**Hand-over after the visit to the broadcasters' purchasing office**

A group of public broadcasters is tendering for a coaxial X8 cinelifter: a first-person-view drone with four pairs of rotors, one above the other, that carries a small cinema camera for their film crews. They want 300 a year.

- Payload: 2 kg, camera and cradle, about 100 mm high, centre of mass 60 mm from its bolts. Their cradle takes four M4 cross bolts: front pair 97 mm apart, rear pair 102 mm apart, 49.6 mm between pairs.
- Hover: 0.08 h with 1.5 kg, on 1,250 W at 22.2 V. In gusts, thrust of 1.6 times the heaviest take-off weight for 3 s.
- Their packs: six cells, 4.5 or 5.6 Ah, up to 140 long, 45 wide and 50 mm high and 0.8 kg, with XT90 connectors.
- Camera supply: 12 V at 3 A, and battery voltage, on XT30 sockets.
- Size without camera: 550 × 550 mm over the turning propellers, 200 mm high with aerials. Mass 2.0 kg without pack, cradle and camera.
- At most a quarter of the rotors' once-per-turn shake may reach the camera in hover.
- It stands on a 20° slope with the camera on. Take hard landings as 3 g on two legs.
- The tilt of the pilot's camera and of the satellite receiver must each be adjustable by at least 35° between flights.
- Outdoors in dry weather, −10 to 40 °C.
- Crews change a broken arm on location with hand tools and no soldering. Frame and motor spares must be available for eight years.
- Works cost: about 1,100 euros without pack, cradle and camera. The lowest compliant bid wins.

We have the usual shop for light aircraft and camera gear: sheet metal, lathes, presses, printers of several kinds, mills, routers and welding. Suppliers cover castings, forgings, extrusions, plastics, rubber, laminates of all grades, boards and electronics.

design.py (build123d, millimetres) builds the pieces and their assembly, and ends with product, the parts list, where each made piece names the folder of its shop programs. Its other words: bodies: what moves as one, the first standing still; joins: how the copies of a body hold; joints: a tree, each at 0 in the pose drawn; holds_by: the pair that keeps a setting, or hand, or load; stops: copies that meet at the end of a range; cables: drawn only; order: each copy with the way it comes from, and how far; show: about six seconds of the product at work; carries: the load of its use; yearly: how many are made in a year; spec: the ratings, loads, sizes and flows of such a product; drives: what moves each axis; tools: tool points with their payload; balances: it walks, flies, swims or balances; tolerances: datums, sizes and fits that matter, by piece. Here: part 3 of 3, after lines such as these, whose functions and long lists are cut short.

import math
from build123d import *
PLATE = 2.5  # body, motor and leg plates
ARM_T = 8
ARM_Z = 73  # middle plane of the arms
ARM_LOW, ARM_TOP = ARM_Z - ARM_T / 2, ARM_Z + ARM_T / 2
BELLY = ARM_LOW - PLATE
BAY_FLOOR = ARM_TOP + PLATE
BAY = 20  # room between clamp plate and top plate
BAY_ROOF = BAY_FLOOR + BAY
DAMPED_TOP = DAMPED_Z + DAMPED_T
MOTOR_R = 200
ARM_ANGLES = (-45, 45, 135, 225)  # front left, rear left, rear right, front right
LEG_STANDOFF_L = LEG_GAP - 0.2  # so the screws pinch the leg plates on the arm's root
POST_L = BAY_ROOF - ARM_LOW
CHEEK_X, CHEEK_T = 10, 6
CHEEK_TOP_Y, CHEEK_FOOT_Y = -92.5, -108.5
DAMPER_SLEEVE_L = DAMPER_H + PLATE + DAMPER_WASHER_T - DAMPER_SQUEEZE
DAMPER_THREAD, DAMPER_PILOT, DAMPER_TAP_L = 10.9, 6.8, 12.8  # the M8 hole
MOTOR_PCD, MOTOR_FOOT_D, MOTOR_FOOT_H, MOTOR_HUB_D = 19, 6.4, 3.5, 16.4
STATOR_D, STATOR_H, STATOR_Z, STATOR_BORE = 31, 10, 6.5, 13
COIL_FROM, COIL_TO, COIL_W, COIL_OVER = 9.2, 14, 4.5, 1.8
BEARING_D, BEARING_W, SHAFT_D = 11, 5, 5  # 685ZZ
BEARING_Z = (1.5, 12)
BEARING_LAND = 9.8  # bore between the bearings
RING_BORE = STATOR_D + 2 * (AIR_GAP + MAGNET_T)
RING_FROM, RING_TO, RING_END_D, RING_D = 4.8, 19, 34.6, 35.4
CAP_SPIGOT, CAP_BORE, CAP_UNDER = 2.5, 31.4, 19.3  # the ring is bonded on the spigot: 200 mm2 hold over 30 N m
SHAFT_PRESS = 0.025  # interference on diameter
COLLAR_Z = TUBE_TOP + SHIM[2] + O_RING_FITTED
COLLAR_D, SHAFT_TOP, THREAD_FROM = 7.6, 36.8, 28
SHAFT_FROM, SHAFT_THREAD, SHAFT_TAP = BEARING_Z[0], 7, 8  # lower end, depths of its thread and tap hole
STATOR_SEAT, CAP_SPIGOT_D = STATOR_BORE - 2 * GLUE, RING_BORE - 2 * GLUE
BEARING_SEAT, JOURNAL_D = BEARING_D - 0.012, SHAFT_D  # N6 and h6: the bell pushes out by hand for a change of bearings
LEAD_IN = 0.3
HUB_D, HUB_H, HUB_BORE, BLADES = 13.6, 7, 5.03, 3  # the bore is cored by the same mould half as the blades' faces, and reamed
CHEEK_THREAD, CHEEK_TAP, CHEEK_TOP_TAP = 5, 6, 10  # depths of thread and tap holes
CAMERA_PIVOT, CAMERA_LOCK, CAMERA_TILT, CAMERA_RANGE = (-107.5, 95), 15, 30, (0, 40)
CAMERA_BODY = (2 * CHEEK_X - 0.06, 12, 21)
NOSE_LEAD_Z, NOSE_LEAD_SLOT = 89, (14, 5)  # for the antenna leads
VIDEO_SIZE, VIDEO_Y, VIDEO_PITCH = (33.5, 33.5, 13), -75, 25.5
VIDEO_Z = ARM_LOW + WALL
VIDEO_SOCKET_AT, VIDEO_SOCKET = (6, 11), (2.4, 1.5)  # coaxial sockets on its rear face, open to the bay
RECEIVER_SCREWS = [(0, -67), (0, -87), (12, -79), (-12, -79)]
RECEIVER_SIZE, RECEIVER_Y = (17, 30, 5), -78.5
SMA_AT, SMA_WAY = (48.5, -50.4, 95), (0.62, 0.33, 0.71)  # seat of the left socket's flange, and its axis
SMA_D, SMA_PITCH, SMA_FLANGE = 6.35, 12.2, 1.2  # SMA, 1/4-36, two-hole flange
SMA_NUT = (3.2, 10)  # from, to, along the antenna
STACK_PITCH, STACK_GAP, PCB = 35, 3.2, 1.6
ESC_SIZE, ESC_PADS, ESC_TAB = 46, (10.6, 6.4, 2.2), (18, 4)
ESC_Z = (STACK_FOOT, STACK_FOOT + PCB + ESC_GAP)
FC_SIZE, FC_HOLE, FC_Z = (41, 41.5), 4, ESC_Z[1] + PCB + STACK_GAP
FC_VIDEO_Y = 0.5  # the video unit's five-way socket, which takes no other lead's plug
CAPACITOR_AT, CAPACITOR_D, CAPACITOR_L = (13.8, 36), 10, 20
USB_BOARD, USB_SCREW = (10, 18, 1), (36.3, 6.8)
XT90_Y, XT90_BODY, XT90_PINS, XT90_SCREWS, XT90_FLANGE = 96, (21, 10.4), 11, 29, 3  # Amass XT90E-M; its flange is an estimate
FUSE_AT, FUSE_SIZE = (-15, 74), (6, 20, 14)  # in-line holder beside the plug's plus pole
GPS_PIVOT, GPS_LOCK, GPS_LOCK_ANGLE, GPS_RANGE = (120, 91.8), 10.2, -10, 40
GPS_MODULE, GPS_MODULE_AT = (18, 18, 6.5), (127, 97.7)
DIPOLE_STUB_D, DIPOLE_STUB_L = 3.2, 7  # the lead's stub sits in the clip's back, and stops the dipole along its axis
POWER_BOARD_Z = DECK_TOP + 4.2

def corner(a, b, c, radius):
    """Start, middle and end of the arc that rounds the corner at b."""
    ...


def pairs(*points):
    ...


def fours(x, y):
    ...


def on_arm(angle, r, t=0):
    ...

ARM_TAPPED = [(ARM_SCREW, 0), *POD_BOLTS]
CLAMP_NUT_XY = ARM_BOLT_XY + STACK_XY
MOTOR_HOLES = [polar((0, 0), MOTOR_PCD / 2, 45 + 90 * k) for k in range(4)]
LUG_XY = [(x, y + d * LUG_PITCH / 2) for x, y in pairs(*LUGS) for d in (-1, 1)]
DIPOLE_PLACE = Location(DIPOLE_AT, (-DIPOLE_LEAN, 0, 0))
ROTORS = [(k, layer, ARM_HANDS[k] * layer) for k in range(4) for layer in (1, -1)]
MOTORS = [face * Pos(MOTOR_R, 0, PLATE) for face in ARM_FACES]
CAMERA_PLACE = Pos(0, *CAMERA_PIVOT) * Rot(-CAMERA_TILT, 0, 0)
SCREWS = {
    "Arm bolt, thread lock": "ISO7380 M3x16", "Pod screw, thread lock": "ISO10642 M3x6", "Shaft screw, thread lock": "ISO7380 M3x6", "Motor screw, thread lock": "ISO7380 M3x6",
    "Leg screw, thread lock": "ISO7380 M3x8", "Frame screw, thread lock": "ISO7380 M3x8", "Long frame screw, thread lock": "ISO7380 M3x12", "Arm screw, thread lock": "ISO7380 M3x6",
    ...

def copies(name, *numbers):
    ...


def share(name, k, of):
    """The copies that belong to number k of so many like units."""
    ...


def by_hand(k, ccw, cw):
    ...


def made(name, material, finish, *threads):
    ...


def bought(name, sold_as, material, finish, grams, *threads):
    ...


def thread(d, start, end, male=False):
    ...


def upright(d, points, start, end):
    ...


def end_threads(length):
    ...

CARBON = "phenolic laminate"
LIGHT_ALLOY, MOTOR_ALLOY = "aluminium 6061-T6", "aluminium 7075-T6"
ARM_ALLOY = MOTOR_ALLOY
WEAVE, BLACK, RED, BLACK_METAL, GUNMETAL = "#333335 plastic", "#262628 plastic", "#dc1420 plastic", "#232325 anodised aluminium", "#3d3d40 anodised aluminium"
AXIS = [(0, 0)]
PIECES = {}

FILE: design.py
for entry in (
    *(made(name, CARBON, WEAVE) for name in ("Bottom plate", "Clamp plate", "Top plate", "Rear deck", "Damped plate", "Motor plate A", "Motor plate B", "Leg plate")),
    *(made(name, "PA12", BLACK) for name in ("Nose shroud", "Tail shroud", "Side cover", "GPS case", "Power cover", "Power base")),
    *(made(name, "PA12", RED) for name in ("Side filler", "Tail spacer", "Tail holder", "Left antenna bracket", "Right antenna bracket", "Socket cap")),
    *(made(name, LIGHT_ALLOY, GUNMETAL, *end_threads(length))
      for name, length in (("Leg standoff", LEG_STANDOFF_L), ("Bay standoff", BAY), ("Tail standoff", BAY + PLATE))),
    *(made(name, LIGHT_ALLOY, BLACK_METAL, thread(3, (hand * CHEEK_TOP_Y, BAY_ROOF, CHEEK_T / 2), (hand * CHEEK_TOP_Y, BAY_ROOF - 7, CHEEK_T / 2)),
           thread(3, (hand * CHEEK_FOOT_Y, ARM_LOW, CHEEK_T / 2), (hand * CHEEK_FOOT_Y, ARM_LOW + CHEEK_THREAD, CHEEK_T / 2))) for name, hand in (("Left cheek", 1), ("Right cheek", -1))),
    made("Arm", ARM_ALLOY, "#333335 anodised aluminium", *upright(3, ARM_TAPPED, -ARM_T / 2, ARM_T / 2)),
    made("Foot", "TPU", RED),
    made("Nose post", LIGHT_ALLOY, "#c01820 anodised aluminium", *end_threads(POST_L)),
    made("Cradle lug", LIGHT_ALLOY, BLACK_METAL),
    made("Wire cover", "ABS", "#1c1c1e plastic"),
    made("Battery pad", "rubber EPDM", "black rubber"),
    made("Damper", "silicone", "black rubber"),
    made("Damper washer", "foam", "black rubber"),
    made("Damper sleeve", LIGHT_ALLOY, "aluminium", *upright(8, AXIS, DAMPER_SLEEVE_L, DAMPER_SLEEVE_L - DAMPER_THREAD)),
    made("Motor base", MOTOR_ALLOY, BLACK_METAL, *upright(3, MOTOR_HOLES, 0, MOTOR_FOOT_H)),
    made("Bell cap", MOTOR_ALLOY, GUNMETAL),
    made("Flux ring", "free-cutting steel 11SMnPb30", "#3d3d40 paint"),
    made("Motor shaft", "stainless steel 303", "stainless steel", thread(5, (0, 0, THREAD_FROM), (0, 0, SHAFT_TOP), True), *upright(3, AXIS, SHAFT_FROM, SHAFT_FROM + SHAFT_THREAD)),
    made("Propeller CCW", "PA6-GF30", "#28282a plastic"),
    made("Propeller CW", "PA6-GF30", "#28282a plastic"),
    made("Flight controller board", "FR4", "#18181a plastic"),
    made("Power board", "FR4", "#18181a plastic"),
    bought("Stator core", "stator stack for brushless outrunner motor 3110, 1250 KV: 12 slots, 0.2 mm sheets, epoxy coated", "electrical steel", "#3f7a2c paint", 25),
    bought("Stator winding", "three-phase winding of enamelled copper wire, 1250 KV, 6S, 55 A peak", "copper", "copper", 17),
    bought("Rotor magnets", "set of 14 arc magnets N52H for brushless outrunner motor 3110", "neodymium", "nickel", 7),
    bought("Propeller lock nut", "flanged nylon-insert lock nut M5", "aluminium", GUNMETAL, 0.9, *upright(5, AXIS, 0, 6.4)),
    bought("Speed controller", "four-channel brushless speed controller 80 A, 2-8S, 35 x 35 holes, without its aluminium cover", "FR4", "#18181a plastic", 38),
    bought("Capacitor", "electrolytic capacitor 470 uF 50 V, low ESR, 10 x 20", "aluminium", "#15151a plastic", 2.6),
    bought("Stack washer", "silicone washer M3 x 0.8", "silicone", "#d8b830 plastic", 0.02),
    bought("Stack spacer", "silicone stack spacer M3 x 5", "silicone", "#d8b830 plastic", 0.12),
    bought("Stack grommet", "silicone flight controller grommet M3", "silicone", "#d8b830 plastic", 0.1),
    bought("Battery plug", "panel plug XT90E-M for the 6S 22.2 V 4.5 Ah flight battery, 90 A", "PA6", "#e8a810 plastic", 14, *upright(3, pairs((XT90_SCREWS / 2, 0)), BAY_FLOOR, BAY_FLOOR + XT90_FLANGE)),
    bought("Camera fuse", "in-line holder with low-profile mini blade fuse 7.5 A, 32 V, breaks 1000 A", "PA6", BLACK, 4),
    bought("Camera socket", "female board socket XT30PW-F, 15 A", "PA6", "#e8a010 plastic", 1.6),
    bought("Battery strap", "hook-and-loop battery strap 20 x 300", "fabric", BLACK, 6),
    bought("Bearing shim", "shim washer 5 x 7 x 0.2", "stainless steel", "stainless steel", 0.03),
    bought("USB board", "USB-C extension board", "FR4", "#b8a868 paint", 1.5),
    bought("Video unit", "digital video transmitter 5.8 GHz, 7.4-26.4 V, 33.5 x 33.5 x 13", "aluminium", GUNMETAL, 20, *upright(2, fours(VIDEO_PITCH / 2, VIDEO_PITCH / 2), 0, 5.5)),
    bought("Pilot camera", "FPV camera module 155 degrees, 20 mm wide", "aluminium", "#38383a paint", 14,
           *(thread(2, (side * CAMERA_BODY[0] / 2, 0, z), (side * (CAMERA_BODY[0] / 2 - 4), 0, z)) for side in (1, -1) for z in (0, -CAMERA_LOCK))),
    bought("Control receiver", "radio control receiver 868 MHz, 5 V, in its case with brass threads", "PA6", "#8a8a8c plastic", 5, *upright(2, RECEIVER_SCREWS, 0, -RECEIVER_SIZE[2])),
    bought("Control antenna", "T dipole antenna 868 MHz", "TPU", BLACK, 3.4),
    bought("GPS module", "GPS receiver with compass, 5 V, 18 x 18", "FR4", "#c8b890 paint", 7),
    bought("SMA socket", "SMA socket with two-hole flange and coaxial pigtail", "brass", "gold", 3, thread(SMA_D, (0, 0, 2), (0, 0, 7), True)),
    bought("Video antenna", "video antenna 5.8 GHz, left-hand circular, SMA", "ABS", "#222224 plastic", 7),
    bought("Video antenna nut", "video antenna 5.8 GHz, left-hand circular, SMA", "brass", "gold", 2, thread(SMA_D, (0, 0, SMA_NUT[0]), (0, 0, 7))),
):
    PIECES.update(entry)
PIECES.update({name: {"bought": size, "finish": "blackened steel" if name.startswith(("Pod", "Camera")) else "stainless steel"} for name, size in SCREWS.items()})
PIECES.update({"Press nut": {"bought": "CLINCH M3"}, "Stack nut": {"bought": "ISO4032 M3"}, "Shaft washer": {"bought": "ISO7089 M3"}, "GPS insert": {"bought": "INSERT M2x4"},
               "Bearing outer ring": {"bought": "BEARING 685"}, "Bearing inner ring": {"bought": "BEARING 685"}, "Preload O-ring": {"bought": "ORING 5x1.5"}})

ROTOR_NAMES = [f"{('front left', 'rear left', 'rear right', 'front right')[k]} {'upper' if layer == 1 else 'lower'} rotor" for k, layer, _ in ROTORS]
TURNING = ("Bearing inner ring", "Bearing shim", "Preload O-ring", "Motor shaft", "Bell cap", "Flux ring", "Rotor magnets", "Shaft washer", "Shaft screw, thread lock", "Propeller lock nut")
MOTOR_JOINS = [("Stator winding", "Stator core", "tie"),  # wound on the teeth and varnished
               ("Bearing inner ring", "Motor shaft", "press"),
               ("Rotor magnets", "Flux ring", "glue"),  # fourteen single magnets, each bonded
               ("Stator core", "Motor base", "glue"), ("Bearing outer ring", "Motor base", "press"), ("Motor shaft", "Bell cap", "press"), ("Flux ring", "Bell cap", "glue")]
JOINS = [
    *([a, f"{b}-{k + 1}", how] for k in range(8) for name, b, how in MOTOR_JOINS for a in share(name, k, 8)),
    *([cover, f"Arm-{k + 1}", "glue"] for k in range(4) for cover in share("Wire cover", k, 4)),  # double-sided tape, which peels off
    *([nut, "Clamp plate-1" if n < len(CLAMP_NUT_XY) else "Damped plate-1" if n < len(CLAMP_NUT_XY + LUG_XY) else "Rear deck-1", "press"] for n, nut in enumerate(copies("Press nut"))),  # knurled broaching nuts
    *([can, "Clamp plate-1", "glue"] for can in copies("Capacitor") + copies("Camera fuse")),
    *([f"Foot-{k + 1}", standoff, "press"] for k in range(4) for standoff in share("Leg standoff", k, 4)[2:]),
    *([strap, "Bottom plate-1", "tie"] for strap in copies("Battery strap")),
    *([socket, "Power board-1", "solder"] for socket in copies("Camera socket")),
    *([insert, "GPS case-1", "press"] for insert in copies("GPS insert")),  # knurled, and melted in
    ["Battery pad-1", "Bottom plate-1", "glue"], ["GPS module-1", "GPS case-1", "glue"], ["Control antenna-1", "Tail holder-1", "snap"],
]

ABOVE, BELOW, LEFT, RIGHT, FRONT, REAR = (0, 0, 1), (0, 0, -1), (1, 0, 0), (-1, 0, 0), (0, -1, 0), (0, 1, 0)


def put(names, way=None, travel=40):
    names = [names] if isinstance(names, str) else names
    return {"put": names, "from": [round(v, 4) for v in way], "travel": travel} if way else {"put": names}


def group(name, steps, way, travel=40):
    return [{"group": name, "steps": steps}, put("@" + name, way, travel)]


def from_both_sides(names):
    return [put(names[0::2], LEFT, 20), put(names[1::2], RIGHT, 20)]

def motor_steps(k):
    """No press force passes through the balls: a sleeve drives the upper bearing by the ring that is being fitted, a flat punch the lower one by both rings
    while base and collar stand on the anvil, and the bell goes on last, with the anvil under the shaft's end."""
    n, out, back = k + 1, (0, 0, ROTORS[k][1]), (0, 0, -ROTORS[k][1])
    low, high = zip(share("Bearing outer ring", k, 8), share("Bearing inner ring", k, 8))
    return group(f"motor {n}", [
        put(f"Motor base-{n}"),
        *group(f"spindle {n}", [put(f"Motor shaft-{n}"), put(f"Preload O-ring-{n}", back, 20), put(f"Bearing shim-{n}", back, 20), put(list(high), back, 20)], out, 20),
        put(list(low), back, 10),
        *group(f"stator {n}", [put(f"Stator core-{n}"), {"put": [f"Stator winding-{n}"], "in_place": "wound"}], out, 40),
        *group(f"bell {n}", [put(f"Bell cap-{n}"), put(f"Flux ring-{n}", back, 20), put(f"Rotor magnets-{n}", back, 20)], out, 35),
        put(f"Shaft washer-{n}", back, 10), put(f"Shaft screw, thread lock-{n}", back, 10),
        put(by_hand(k, "Motor plate A", "Motor plate B"), back, 10), put(share("Motor screw, thread lock", k, 8), back, 10)], out, 15)


def pod_steps(k):
    """A motor on its plate, and the cover over its wires."""
    way = (0, 0, ROTORS[k][1])
    return [*motor_steps(k), put(share("Pod screw, thread lock", k, 8), way), put(f"Wire cover-{k + 1}", way)]


def leg_steps(k):
    way, back = ((*on_arm(ARM_ANGLES[k], 0, t), 0) for t in (-1, 1))
    plates, standoffs, screws = (share(name, k, 4) for name in ("Leg plate", "Leg standoff", "Leg screw, thread lock"))
    off_the_tabs, along_the_arm = ([round(v, 2) for v in (*on_arm(ARM_ANGLES[k], r, t), 0)] for r, t in ((0, -19), (50, 0)))
    return [{"group": f"leg {k + 1}", "steps": [put(plates[0]), put(standoffs, back, 20), put(screws[:4], way, 12), put(f"Foot-{k + 1}", back, 25)]},
            {"put": [f"@leg {k + 1}"], "path": [off_the_tabs, along_the_arm]},
            put(plates[1], back, 15), put(screws[4:], back, 12)]


def antenna_way(n):
    return (SMA_WAY[0] if n == 1 else -SMA_WAY[0], *SMA_WAY[1:])


FRAME_SCREWS = copies("Frame screw, thread lock")
ORDER = [
    put("Bottom plate-1"), put("Battery pad-1", BELOW, 10), {"put": copies("Battery strap"), "in_place": "threaded"},
    put(copies("Side filler") + ["Tail spacer-1"], ABOVE, 15),
    *(step for n in range(1, 5) for step in (put(f"Arm-{n}", ABOVE, 15), put(f"Arm screw, thread lock-{n}", BELOW, 12))),
    *group("clamp plate", [put("Clamp plate-1"), put(copies("Press nut")[:len(CLAMP_NUT_XY)], ABOVE, 10), put(copies("Bay standoff")[:4] + copies("Tail standoff"), ABOVE, 10),
                           put(FRAME_SCREWS[:6], BELOW, 12)], ABOVE, 50),
    put(copies("Arm bolt, thread lock") + copies("Stack screw, thread lock"), BELOW),
    *(step for k in range(8) for step in pod_steps(k)),
    *(step for k in range(4) for step in leg_steps(k)),
    put("Battery plug-1", ABOVE), put(copies("Plug screw, thread lock"), BELOW, 20),
    put(copies("Stack washer")[:4], ABOVE), put("Speed controller-1", ABOVE), put(copies("Stack spacer"), ABOVE), put("Speed controller-2", ABOVE),
    put(copies("Stack grommet"), ABOVE), put("Flight controller board-1", ABOVE), put(copies("Stack washer")[4:], ABOVE), put(copies("Stack nut"), ABOVE),
    put(copies("Capacitor") + ["Camera fuse-1", "USB board-1"], ABOVE), put(copies("USB board screw"), ABOVE),
    put(copies("Side cover") + ["Nose shroud-1", "Tail shroud-1"], ABOVE), put("Video unit-1", ABOVE), put(copies("Video unit screw, thread lock"), BELOW, 12),
    *group("camera cage", [put("Pilot camera-1"), put("Left cheek-1", LEFT, 10), put("Bay standoff-5", RIGHT, 30), put("Right cheek-1", RIGHT, 10),
                           *from_both_sides(copies("Camera clamp screw, thread lock") + copies("Long frame screw, thread lock", 3, 4))], ABOVE, 50),
    put(copies("Nose post"), ABOVE), put(FRAME_SCREWS[6:8] + copies("Cheek screw, thread lock"), BELOW, 12),
    *group("top", [
        put("Top plate-1"), put("Control receiver-1", BELOW, 10), put(copies("Receiver screw, thread lock"), ABOVE, 10),
        *(step for n, side in ((1, "Left"), (2, "Right")) for step in group(f"antenna bracket {n}", [
            put(f"{side} antenna bracket-1"), put(f"SMA socket-{n}", antenna_way(n), 15), put(share("Socket screw", n - 1, 2), antenna_way(n), 15)], BELOW, 20)),
        put(copies("Tapping screw"), ABOVE, 10), put(copies("Damper"), ABOVE, 10),
        *group("damped plate", [put("Damped plate-1"), put(copies("Press nut")[len(CLAMP_NUT_XY):-1], BELOW, 10), put(copies("Cradle lug"), ABOVE, 10), put(FRAME_SCREWS[16:-1], ABOVE, 20)], ABOVE, 20),
        put(copies("Damper washer"), BELOW, 15), put(copies("Damper sleeve"), BELOW, 25), put(copies("Damper bolt, thread lock"), ABOVE, 20)], ABOVE),
    put(FRAME_SCREWS[8:14], ABOVE),
    *group("tail", [put("Tail holder-1"), *group("GPS", [put("GPS case-1"), *from_both_sides(copies("GPS insert")), put("GPS module-1", FRONT, 25)], REAR),
                    *from_both_sides(copies("GPS clamp screw, thread lock")), put("Control antenna-1", RIGHT, 15)], ABOVE, 100),
    *group("power module", [
        put("Rear deck-1"), put(copies("Press nut")[-1:], BELOW, 10), put("Power base-1", ABOVE, 10),
        *group("power board", [put("Power board-1"), put(copies("Camera socket"), ABOVE, 10)], ABOVE, 20), put("Power cover-1", ABOVE, 25),
        put(copies("Power cover screw"), BELOW, 20), put("Socket cap-1", FRONT, 15), put(FRAME_SCREWS[-1:], ABOVE, 20)], ABOVE),
    put(FRAME_SCREWS[14:16] + copies("Long frame screw, thread lock", 1, 2), ABOVE),
    *(put([f"Video antenna-{n}", f"Video antenna nut-{n}"], antenna_way(n)) for n in (1, 2)),
    *(put(by_hand(k, "Propeller CCW", "Propeller CW"), (0, 0, ROTORS[k][1]), 20) for k in range(8)),
    put(copies("Propeller lock nut")[0::2], ABOVE, 15), put(copies("Propeller lock nut")[1::2], BELOW, 15),
]

PHASE_D, PHASE_PITCH, BATTERY_LEAD_D, SIGNAL_D, COAX_D = 2, 2.1, 4, 1.2, 1.2


def lead(d, finish, points, last="frame"):
    """A cable along straight runs, bent round at each corner."""
    at = [Vector(p) for p in points]
    ways = [(b - a).normalized() for a, b in zip(at, at[1:])]
    marks = [(at[0], ways[0])]
    for a, b, c, before, after in zip(at, at[1:], at[2:], ways, ways[1:]):
        start, _, end = corner(a, b, c, 3.15 * d)
        marks += [(start, before)] * ((start - marks[-1][0]).dot(before) > 0.8) + [(end, after)]
    marks = marks[:-1] if (at[-1] - marks[-1][0]).dot(ways[-1]) < 0.8 else marks
    through = [["frame", [round(v, 2) for v in p], [round(v, 3) for v in way]] for p, way in [*marks, (at[-1], ways[-1])]]
    through[-1][0] = last
    return {"d": d, "finish": finish, "through": through}


def phase_wire(k, layer, n):
    """One of a motor's three wires: under the arm's cover, between the leg plates, to its pad on a speed controller."""
    sx, sy = (math.copysign(1, v) for v in on_arm(ARM_ANGLES[k], 1))
    t, pad, skin = (1 - n) * PHASE_PITCH, ESC_PADS[n], ARM_T / 2 + PHASE_D / 2 + 0.2
    run = [(MOTOR_R - COIL_TO, PLATE + 1.1), (177, PLATE), (167, PLATE), (161, 0.1), (90, 0.1), (85, PLATE), (78.5, PLATE), (72, PLATE + (3.1 if layer == 1 else 1.8))]
    points = [(*on_arm(45, r, t), ARM_Z + layer * (skin + lift)) for r, lift in run]
    over_bolts, on_pad = points[-1][2], ESC_Z[layer == 1] + PCB + PHASE_D / 2
    if layer == 1:
        x = 26 + PHASE_PITCH * n
        points += [(x, x + t * math.sqrt(2), over_bolts), (x, pad + 8.5, on_pad), (x, pad, on_pad), (PHASE_PAD_X, pad, on_pad)]
    else:
        x = 25.4 + PHASE_PITCH * n
        points += [(x, x + t * math.sqrt(2), over_bolts), (x, pad, BELLY - PHASE_D / 2 - 0.8), (30.4 - 0.4 * n, pad, on_pad), (PHASE_PAD_X, pad, on_pad)]
    return lead(PHASE_D, "black rubber", [(sx * x, sy * y, z) for x, y, z in points])


def capacitor_leads(z, passing):
    """From a capacitor to both battery pads of the speed controller at that level; the far one passes behind the tab, under the battery lead."""
    (x, y), axis, pad = CAPACITOR_AT, BAY_FLOOR + CAPACITOR_D / 2, z + PCB / 2
    return ([(x - 2.5, y, axis), (ESC_TAB[0] / 2 - 0.4, ESC_REAR, pad)],
            [(x + 2.5, y, axis), (x + 1, y - 3.5, passing), (-POLE_X + 2, y - 3.5, passing), (-POLE_X, ESC_REAR, pad)])


def receiver_harness(e):
    """e: its offset from the harness's middle. The loop lets the top plate lift off."""
    return [(FC_SIZE[0] / 2, -6 + e, FC_PLUG_Z), (27 + e, -6 + e, FC_PLUG_Z), (27 + e, -35 - e, FC_PLUG_Z), (-9 + e, -35 - e, FC_PLUG_Z), (-9 + e, -46 + e, FC_PLUG_Z),
            (4 + e, -46 + e, FC_PLUG_Z), (4 + e, RECEIVER_REAR, 97)]


ESC_REAR, FC_PLUG_Z, POLE_X, PHASE_PAD_X = ESC_SIZE / 2 + ESC_TAB[1], FC_Z + PCB + 0.6, XT90_PINS / 2, ESC_SIZE / 2 - 3.4
RECEIVER_REAR, VIDEO_REAR = RECEIVER_Y + RECEIVER_SIZE[1] / 2, VIDEO_Y + VIDEO_SIZE[1] / 2
CUP_SIDE, FUSE_Z = (POLE_X + 2.2, XT90_Y, 90.3), BAY_FLOOR + FUSE_SIZE[2] - 2
ON_TABS = [z + PCB + BATTERY_LEAD_D / 2 for z in ESC_Z]
BATTERY_LEADS = [[(XT90_Y - 2.2, ON_TABS[0]), (ESC_REAR - 3, ON_TABS[0])], [(XT90_Y - 2.2, 89.6), (62, 89.6), (52, ON_TABS[1]), (ESC_REAR - 3, ON_TABS[1])]]  # (y, z)
SERVICE_LOOP = [(15, 56, 95.5), (2.2, 56, 95.5), (2.2, 78, 95.5), (POLE_X, XT90_Y, 95.5), (POLE_X, XT90_Y, POWER_BOARD_Z)]  # so that the power module lifts off
GPS_LOOP = [(0, 30), (16, 30), (16, 40), (0, 40)]  # slack under the top plate, so that the GPS tilts and its holder lifts off with the lead plugged in
SMA_BACK = Vector(SMA_AT) - Vector(SMA_WAY).normalized() * 4.5
VIDEO_COAX = [(VIDEO_SOCKET_AT[0], VIDEO_REAR + VIDEO_SOCKET[1], VIDEO_Z + VIDEO_SOCKET_AT[1]), (VIDEO_SOCKET_AT[0], -37, VIDEO_Z + VIDEO_SOCKET_AT[1]), (16.8, -37, 85),
              (16.8, -58, NOSE_LEAD_Z), (30, -58, NOSE_LEAD_Z), (SMA_BACK.X - 2, SMA_BACK.Y - 0.5, SMA_BACK.Z)]  # its loop lets the top plate lift 50 mm
# Supply rails and what hangs on them. There is no switch or stop button: the radio disarms, then the battery plug is pulled.
#   22.2 V, 56 A in hover: flight battery (not fitted) -> XT90 plug -> a 12 AWG pair and a capacitor on each speed controller.
#     The flight controller adds up both controllers' current sensors, and holds the sum to the plug's 90 A, or to 180 A for 3 s, which warms a contact by 25 K.
#     Its count of the charge drawn adds 5 A for the cinema camera, whose supply bypasses these sensors.
#     180 A lifts about 8.5 kg, 1.9 times the heaviest take-off; only single motors reach their own ratings, to steer.
#     This rail has no fuse, which would drop the craft; the flight controller also watches the pack's voltage and the controllers' temperature.
#     Speed controller 1 drives the four lower motors, 2 the four upper ones: three 16 AWG PTFE phase wires each, 7 A in hover, 55 A at peak.
#     Bare, a controller loses about 4 W in hover and 8 W at 90 A; air from the bay's open corners passes both its faces, and it warms by 25 to 50 K.
#     All pads face upward: the lower controller is soldered in place before the upper one goes on.
#     They commutate by the induced voltage and brake electrically: no encoders, no brakes.
#   22.2 V, 5 A: XT90 plug -> 7.5 A fuse -> 18 AWG pair -> power board -> female XT30 sockets for the cinema camera: 12 V 3 A on the right, battery voltage on the left, under its cap.
#   22.2 V, 0.9 A: speed controllers -> two 8-way harnesses (with the eight throttle lines) -> flight controller.
#     Each is bonded into its speed controller's socket. At the flight controller, 1 has a plug of 1 mm pitch and 2 one of 1.25 mm, so that they can't be swapped.
#   12 V, 0.85 A: the flight controller's first converter -> 5-way harness -> video unit -> pilot camera.
#   5 V, 0.6 A: its second converter -> control receiver (4-way), GPS and compass (6-way), and 3.3 V for processor, gyro and barometer.
#     In flight the heading comes from gyro and GPS track; the compass, close to the battery plug, only sets it before take-off.
#   Coaxial leads: video unit -> both SMA sockets; control receiver -> tail dipole. USB board -> flight controller (4-way), where it feeds only the 3.3 V.
CABLES = [
    *(phase_wire(k, layer, n) for k, layer, _ in ROTORS for n in range(3)),
    *(lead(BATTERY_LEAD_D, colour, [(side * POLE_X, y, z) for y, z in way]) for side, colour in ((-1, "red rubber"), (1, "black rubber")) for way in BATTERY_LEADS),
    lead(PHASE_D, "black rubber", [CUP_SIDE, (15, XT90_Y - 3, FUSE_Z), *SERVICE_LOOP]),
    lead(PHASE_D, "red rubber", [(-CUP_SIDE[0], *CUP_SIDE[1:]), (FUSE_AT[0], XT90_Y - 3, FUSE_Z), (FUSE_AT[0], FUSE_AT[1] + FUSE_SIZE[1] / 2, FUSE_Z)]),
    lead(PHASE_D, "red rubber", [(FUSE_AT[0], FUSE_AT[1] - FUSE_SIZE[1] / 2, FUSE_Z), *((-x, y, z) for x, y, z in SERVICE_LOOP)]),
    *(lead(0.8, colour, [(side * x, y, level) for x, y, level in way])  # sleeved: one to the near pole, one across to the far pole
      for side, z, passing, colours in ((1, ESC_Z[0], 81, ("black rubber", "red rubber")), (-1, ESC_Z[1], 88.7, ("red rubber", "black rubber")))
      for way, colour in zip(capacitor_leads(z, passing), colours)),
    *(lead(SIGNAL_D, "black rubber", [(-6, -ESC_SIZE / 2, z + PCB + 1.4), (-6, -reach, z + PCB + 1.4), (x, -reach, FC_PLUG_Z), (x, -FC_SIZE[1] / 2, FC_PLUG_Z)])
      for z, x, reach in zip(ESC_Z, (-6.2, 6.2), (30, 27.5))),
    lead(SIGNAL_D, "black rubber", [(-FC_SIZE[0] / 2, FC_VIDEO_Y, FC_PLUG_Z), (-26, FC_VIDEO_Y, FC_PLUG_Z), (-26, -28, FC_PLUG_Z), (-12, -38, 91), (-12, -48, 81), (-12, VIDEO_REAR, 81)]),
    *(lead(SIGNAL_D, colour, receiver_harness(e)) for e, colour in ((-0.7, "red rubber"), (0.7, "black rubber"))),
    lead(SIGNAL_D, "black rubber", [(FC_SIZE[0] / 2, 4, FC_PLUG_Z), (23.5, 4, FC_PLUG_Z), (31.2, 0, FC_PLUG_Z), (31.2, 0, BAY_FLOOR + USB_BOARD[2])]),
    lead(SIGNAL_D, "black rubber", [(0, FC_SIZE[1] / 2, FC_PLUG_Z), *((x, y, FC_PLUG_Z) for x, y in GPS_LOOP), (0, 100, FC_PLUG_Z), (2, 109, 99),
                                    (0, GPS_MODULE_AT[0] - GPS_MODULE[1] / 2, GPS_MODULE_AT[1])], "GPS"),
    lead(COAX_D, "black rubber", [(0, VIDEO_Y - VIDEO_SIZE[1] / 2, 76), (0, -97, 76), (0, -97, 86), tuple((CAMERA_PLACE * Pos(0, CAMERA_BODY[1] / 2, -CAMERA_LOCK / 2)).position)], "pilot camera"),
    *(lead(COAX_D, "black rubber", [(side * x, y, z) for x, y, z in VIDEO_COAX]) for side in (1, -1)),
    lead(COAX_D, "black rubber", [(-5, RECEIVER_REAR, 98.5), (-5, -51, 98.5), (-29, -36, 98.5), (-29, 34, 98.5), (-16.5, 46, 98.5), (-16.5, 98, 99), (-18.6, 106.6, 98.8),
                                  *(tuple((DIPOLE_PLACE * Pos(x, y, 0)).position) for x, y in ((11.5, -5.9), (11.5, 0), (DIPOLE_STUB_L, 0)))]),
]


def closely(seat, register, *fits, faces=()):
    """A rotor or motor piece's datums, and the diameters and shoulders that are held closer than usual."""
    return {"general": "ISO 2768-fH", "datums": [list(seat), list(register)],
            "features": [*({"at": list(at), "size": size} for at, size in fits), *({"at": list(at), "place": 0.03} for at in faces)]}


product = {
    "name": "Coaxial X8 cinelifter drone",
    "yearly": 300,
    "pieces": PIECES,
    "bodies": {
        "frame": ["Bottom plate-1"],
        **{name: [by_hand(k, "Propeller CCW", "Propeller CW"), *(copy for piece in TURNING for copy in share(piece, k, 8))] for k, name in enumerate(ROTOR_NAMES)},
        "pilot camera": ["Pilot camera-1", *copies("Camera clamp screw, thread lock")],
        "GPS": ["GPS case-1", "GPS module-1", *copies("GPS clamp screw, thread lock"), *copies("GPS insert")],
    },
    "joins": JOINS,
    "joints": [
        *({"name": name, "type": "hinge", "on": "frame", "moves": name, "at": list(motor.position), "axis": [0, 0, rotor[2]]} for name, motor, rotor in zip(ROTOR_NAMES, MOTORS, ROTORS)),
        {"name": "camera tilt", "type": "hinge", "on": "frame", "moves": "pilot camera", "at": [0, *CAMERA_PIVOT], "axis": RIGHT,
         "range": [angle - CAMERA_TILT for angle in CAMERA_RANGE], "holds_by": ["Camera clamp screw, thread lock-3", "Left cheek-1"]},
        {"name": "GPS tilt", "type": "hinge", "on": "frame", "moves": "GPS", "at": [0, *GPS_PIVOT], "axis": RIGHT, "range": [0, GPS_RANGE],
         "holds_by": ["GPS clamp screw, thread lock-3", "Tail holder-1"]},
    ],
    "stops": [*({"joint": "camera tilt", "at": angle - CAMERA_TILT, "between": ["Camera clamp screw, thread lock-3", "Left cheek-1"]} for angle in CAMERA_RANGE),
              *({"joint": "GPS tilt", "at": angle, "between": ["GPS clamp screw, thread lock-3", "Tail holder-1"]} for angle in (0, GPS_RANGE))],
    # 7.6 mN m per ampere: 26 A lasting, 55 A at peak; 19,000 rpm under load
    "drives": [{"joint": name, "by": [f"Stator core-{k + 1}", f"Rotor magnets-{k + 1}"], "rated": 0.2, "peak": 0.42, "speed": 19000 * 6} for k, name in enumerate(ROTOR_NAMES)],
    "tools": [{"on": "Damped plate-1", "at": [0, -15, DAMPED_TOP], "payload_kg": 2}],
    "carries": [{"on": ["Damped plate-1"], "newtons": 20}],
    "balances": True,  # it flies
    "tolerances": {
        "Motor base": closely((0, 0, 0), (STATOR_SEAT / 2, 0, STATOR_Z + 1), *(((0, 0, z + BEARING_W / 2), "JS6") for z in BEARING_Z),
                              faces=[((BEARING_LAND + BEARING_D) / 4, 0, z) for z in (BEARING_Z[0] + BEARING_W, BEARING_Z[1])]),
        "Motor shaft": closely((COLLAR_D / 2 - 0.3, 0, COLLAR_Z), (JOURNAL_D / 2, 0, BEARING_Z[1]), ((JOURNAL_D / 2, 0, BEARING_Z[1]), "h6"),
                               (((SHAFT_D + SHAFT_PRESS) / 2, 0, CAP_UNDER + 1), "js6"), faces=[(JOURNAL_D / 2 - 2 * LEAD_IN, 0, SHAFT_FROM)]),
        "Bell cap": closely((COLLAR_D / 2, 0, CAP_UNDER), (SHAFT_D / 2, 0, CAP_UNDER + 1), ((SHAFT_D / 2, 0, CAP_UNDER + 1), "H7"), ((CAP_SPIGOT_D / 2, 0, RING_TO - LEAD_IN), "js6")),
        "Flux ring": closely((RING_BORE / 2 + 0.3, 0, RING_TO), (RING_BORE / 2, 0, STATOR_Z), ((RING_BORE / 2, 0, STATOR_Z), "JS6")),
        # each bell and each propeller is then balanced on its own bore, to grade G16
        **dict.fromkeys(("Propeller CCW", "Propeller CW"), {"datums": [[HUB_BORE / 2 + 0.3, 0, 0], [HUB_BORE / 2, 0, HUB_H / 2]], "features": [{"at": [0, 0, HUB_H / 2], "size": "H8"}]}),
    },
    "cables": CABLES,
    "order": ORDER,
    "show": [{"move": {"camera tilt": -25, "GPS tilt": 30}, "seconds": 1},
             {"move": {**dict.fromkeys(ROTOR_NAMES, 360), "camera tilt": 5}, "seconds": 1.5},
             {"move": dict.fromkeys(ROTOR_NAMES, 2880), "seconds": 3.5, "steady": True}],
    "spec": {"grams": 1580, "volts": 22.2, "watts": 1250, "run_hours": 0.08, "celsius": [-10, 40], "use": "outdoor",
             "loads": [{"on": "Arm-1", "newtons": 40, "way": ABOVE, "at": list(MOTORS[0].position)}]},  # one coaxial pair at full throttle
}
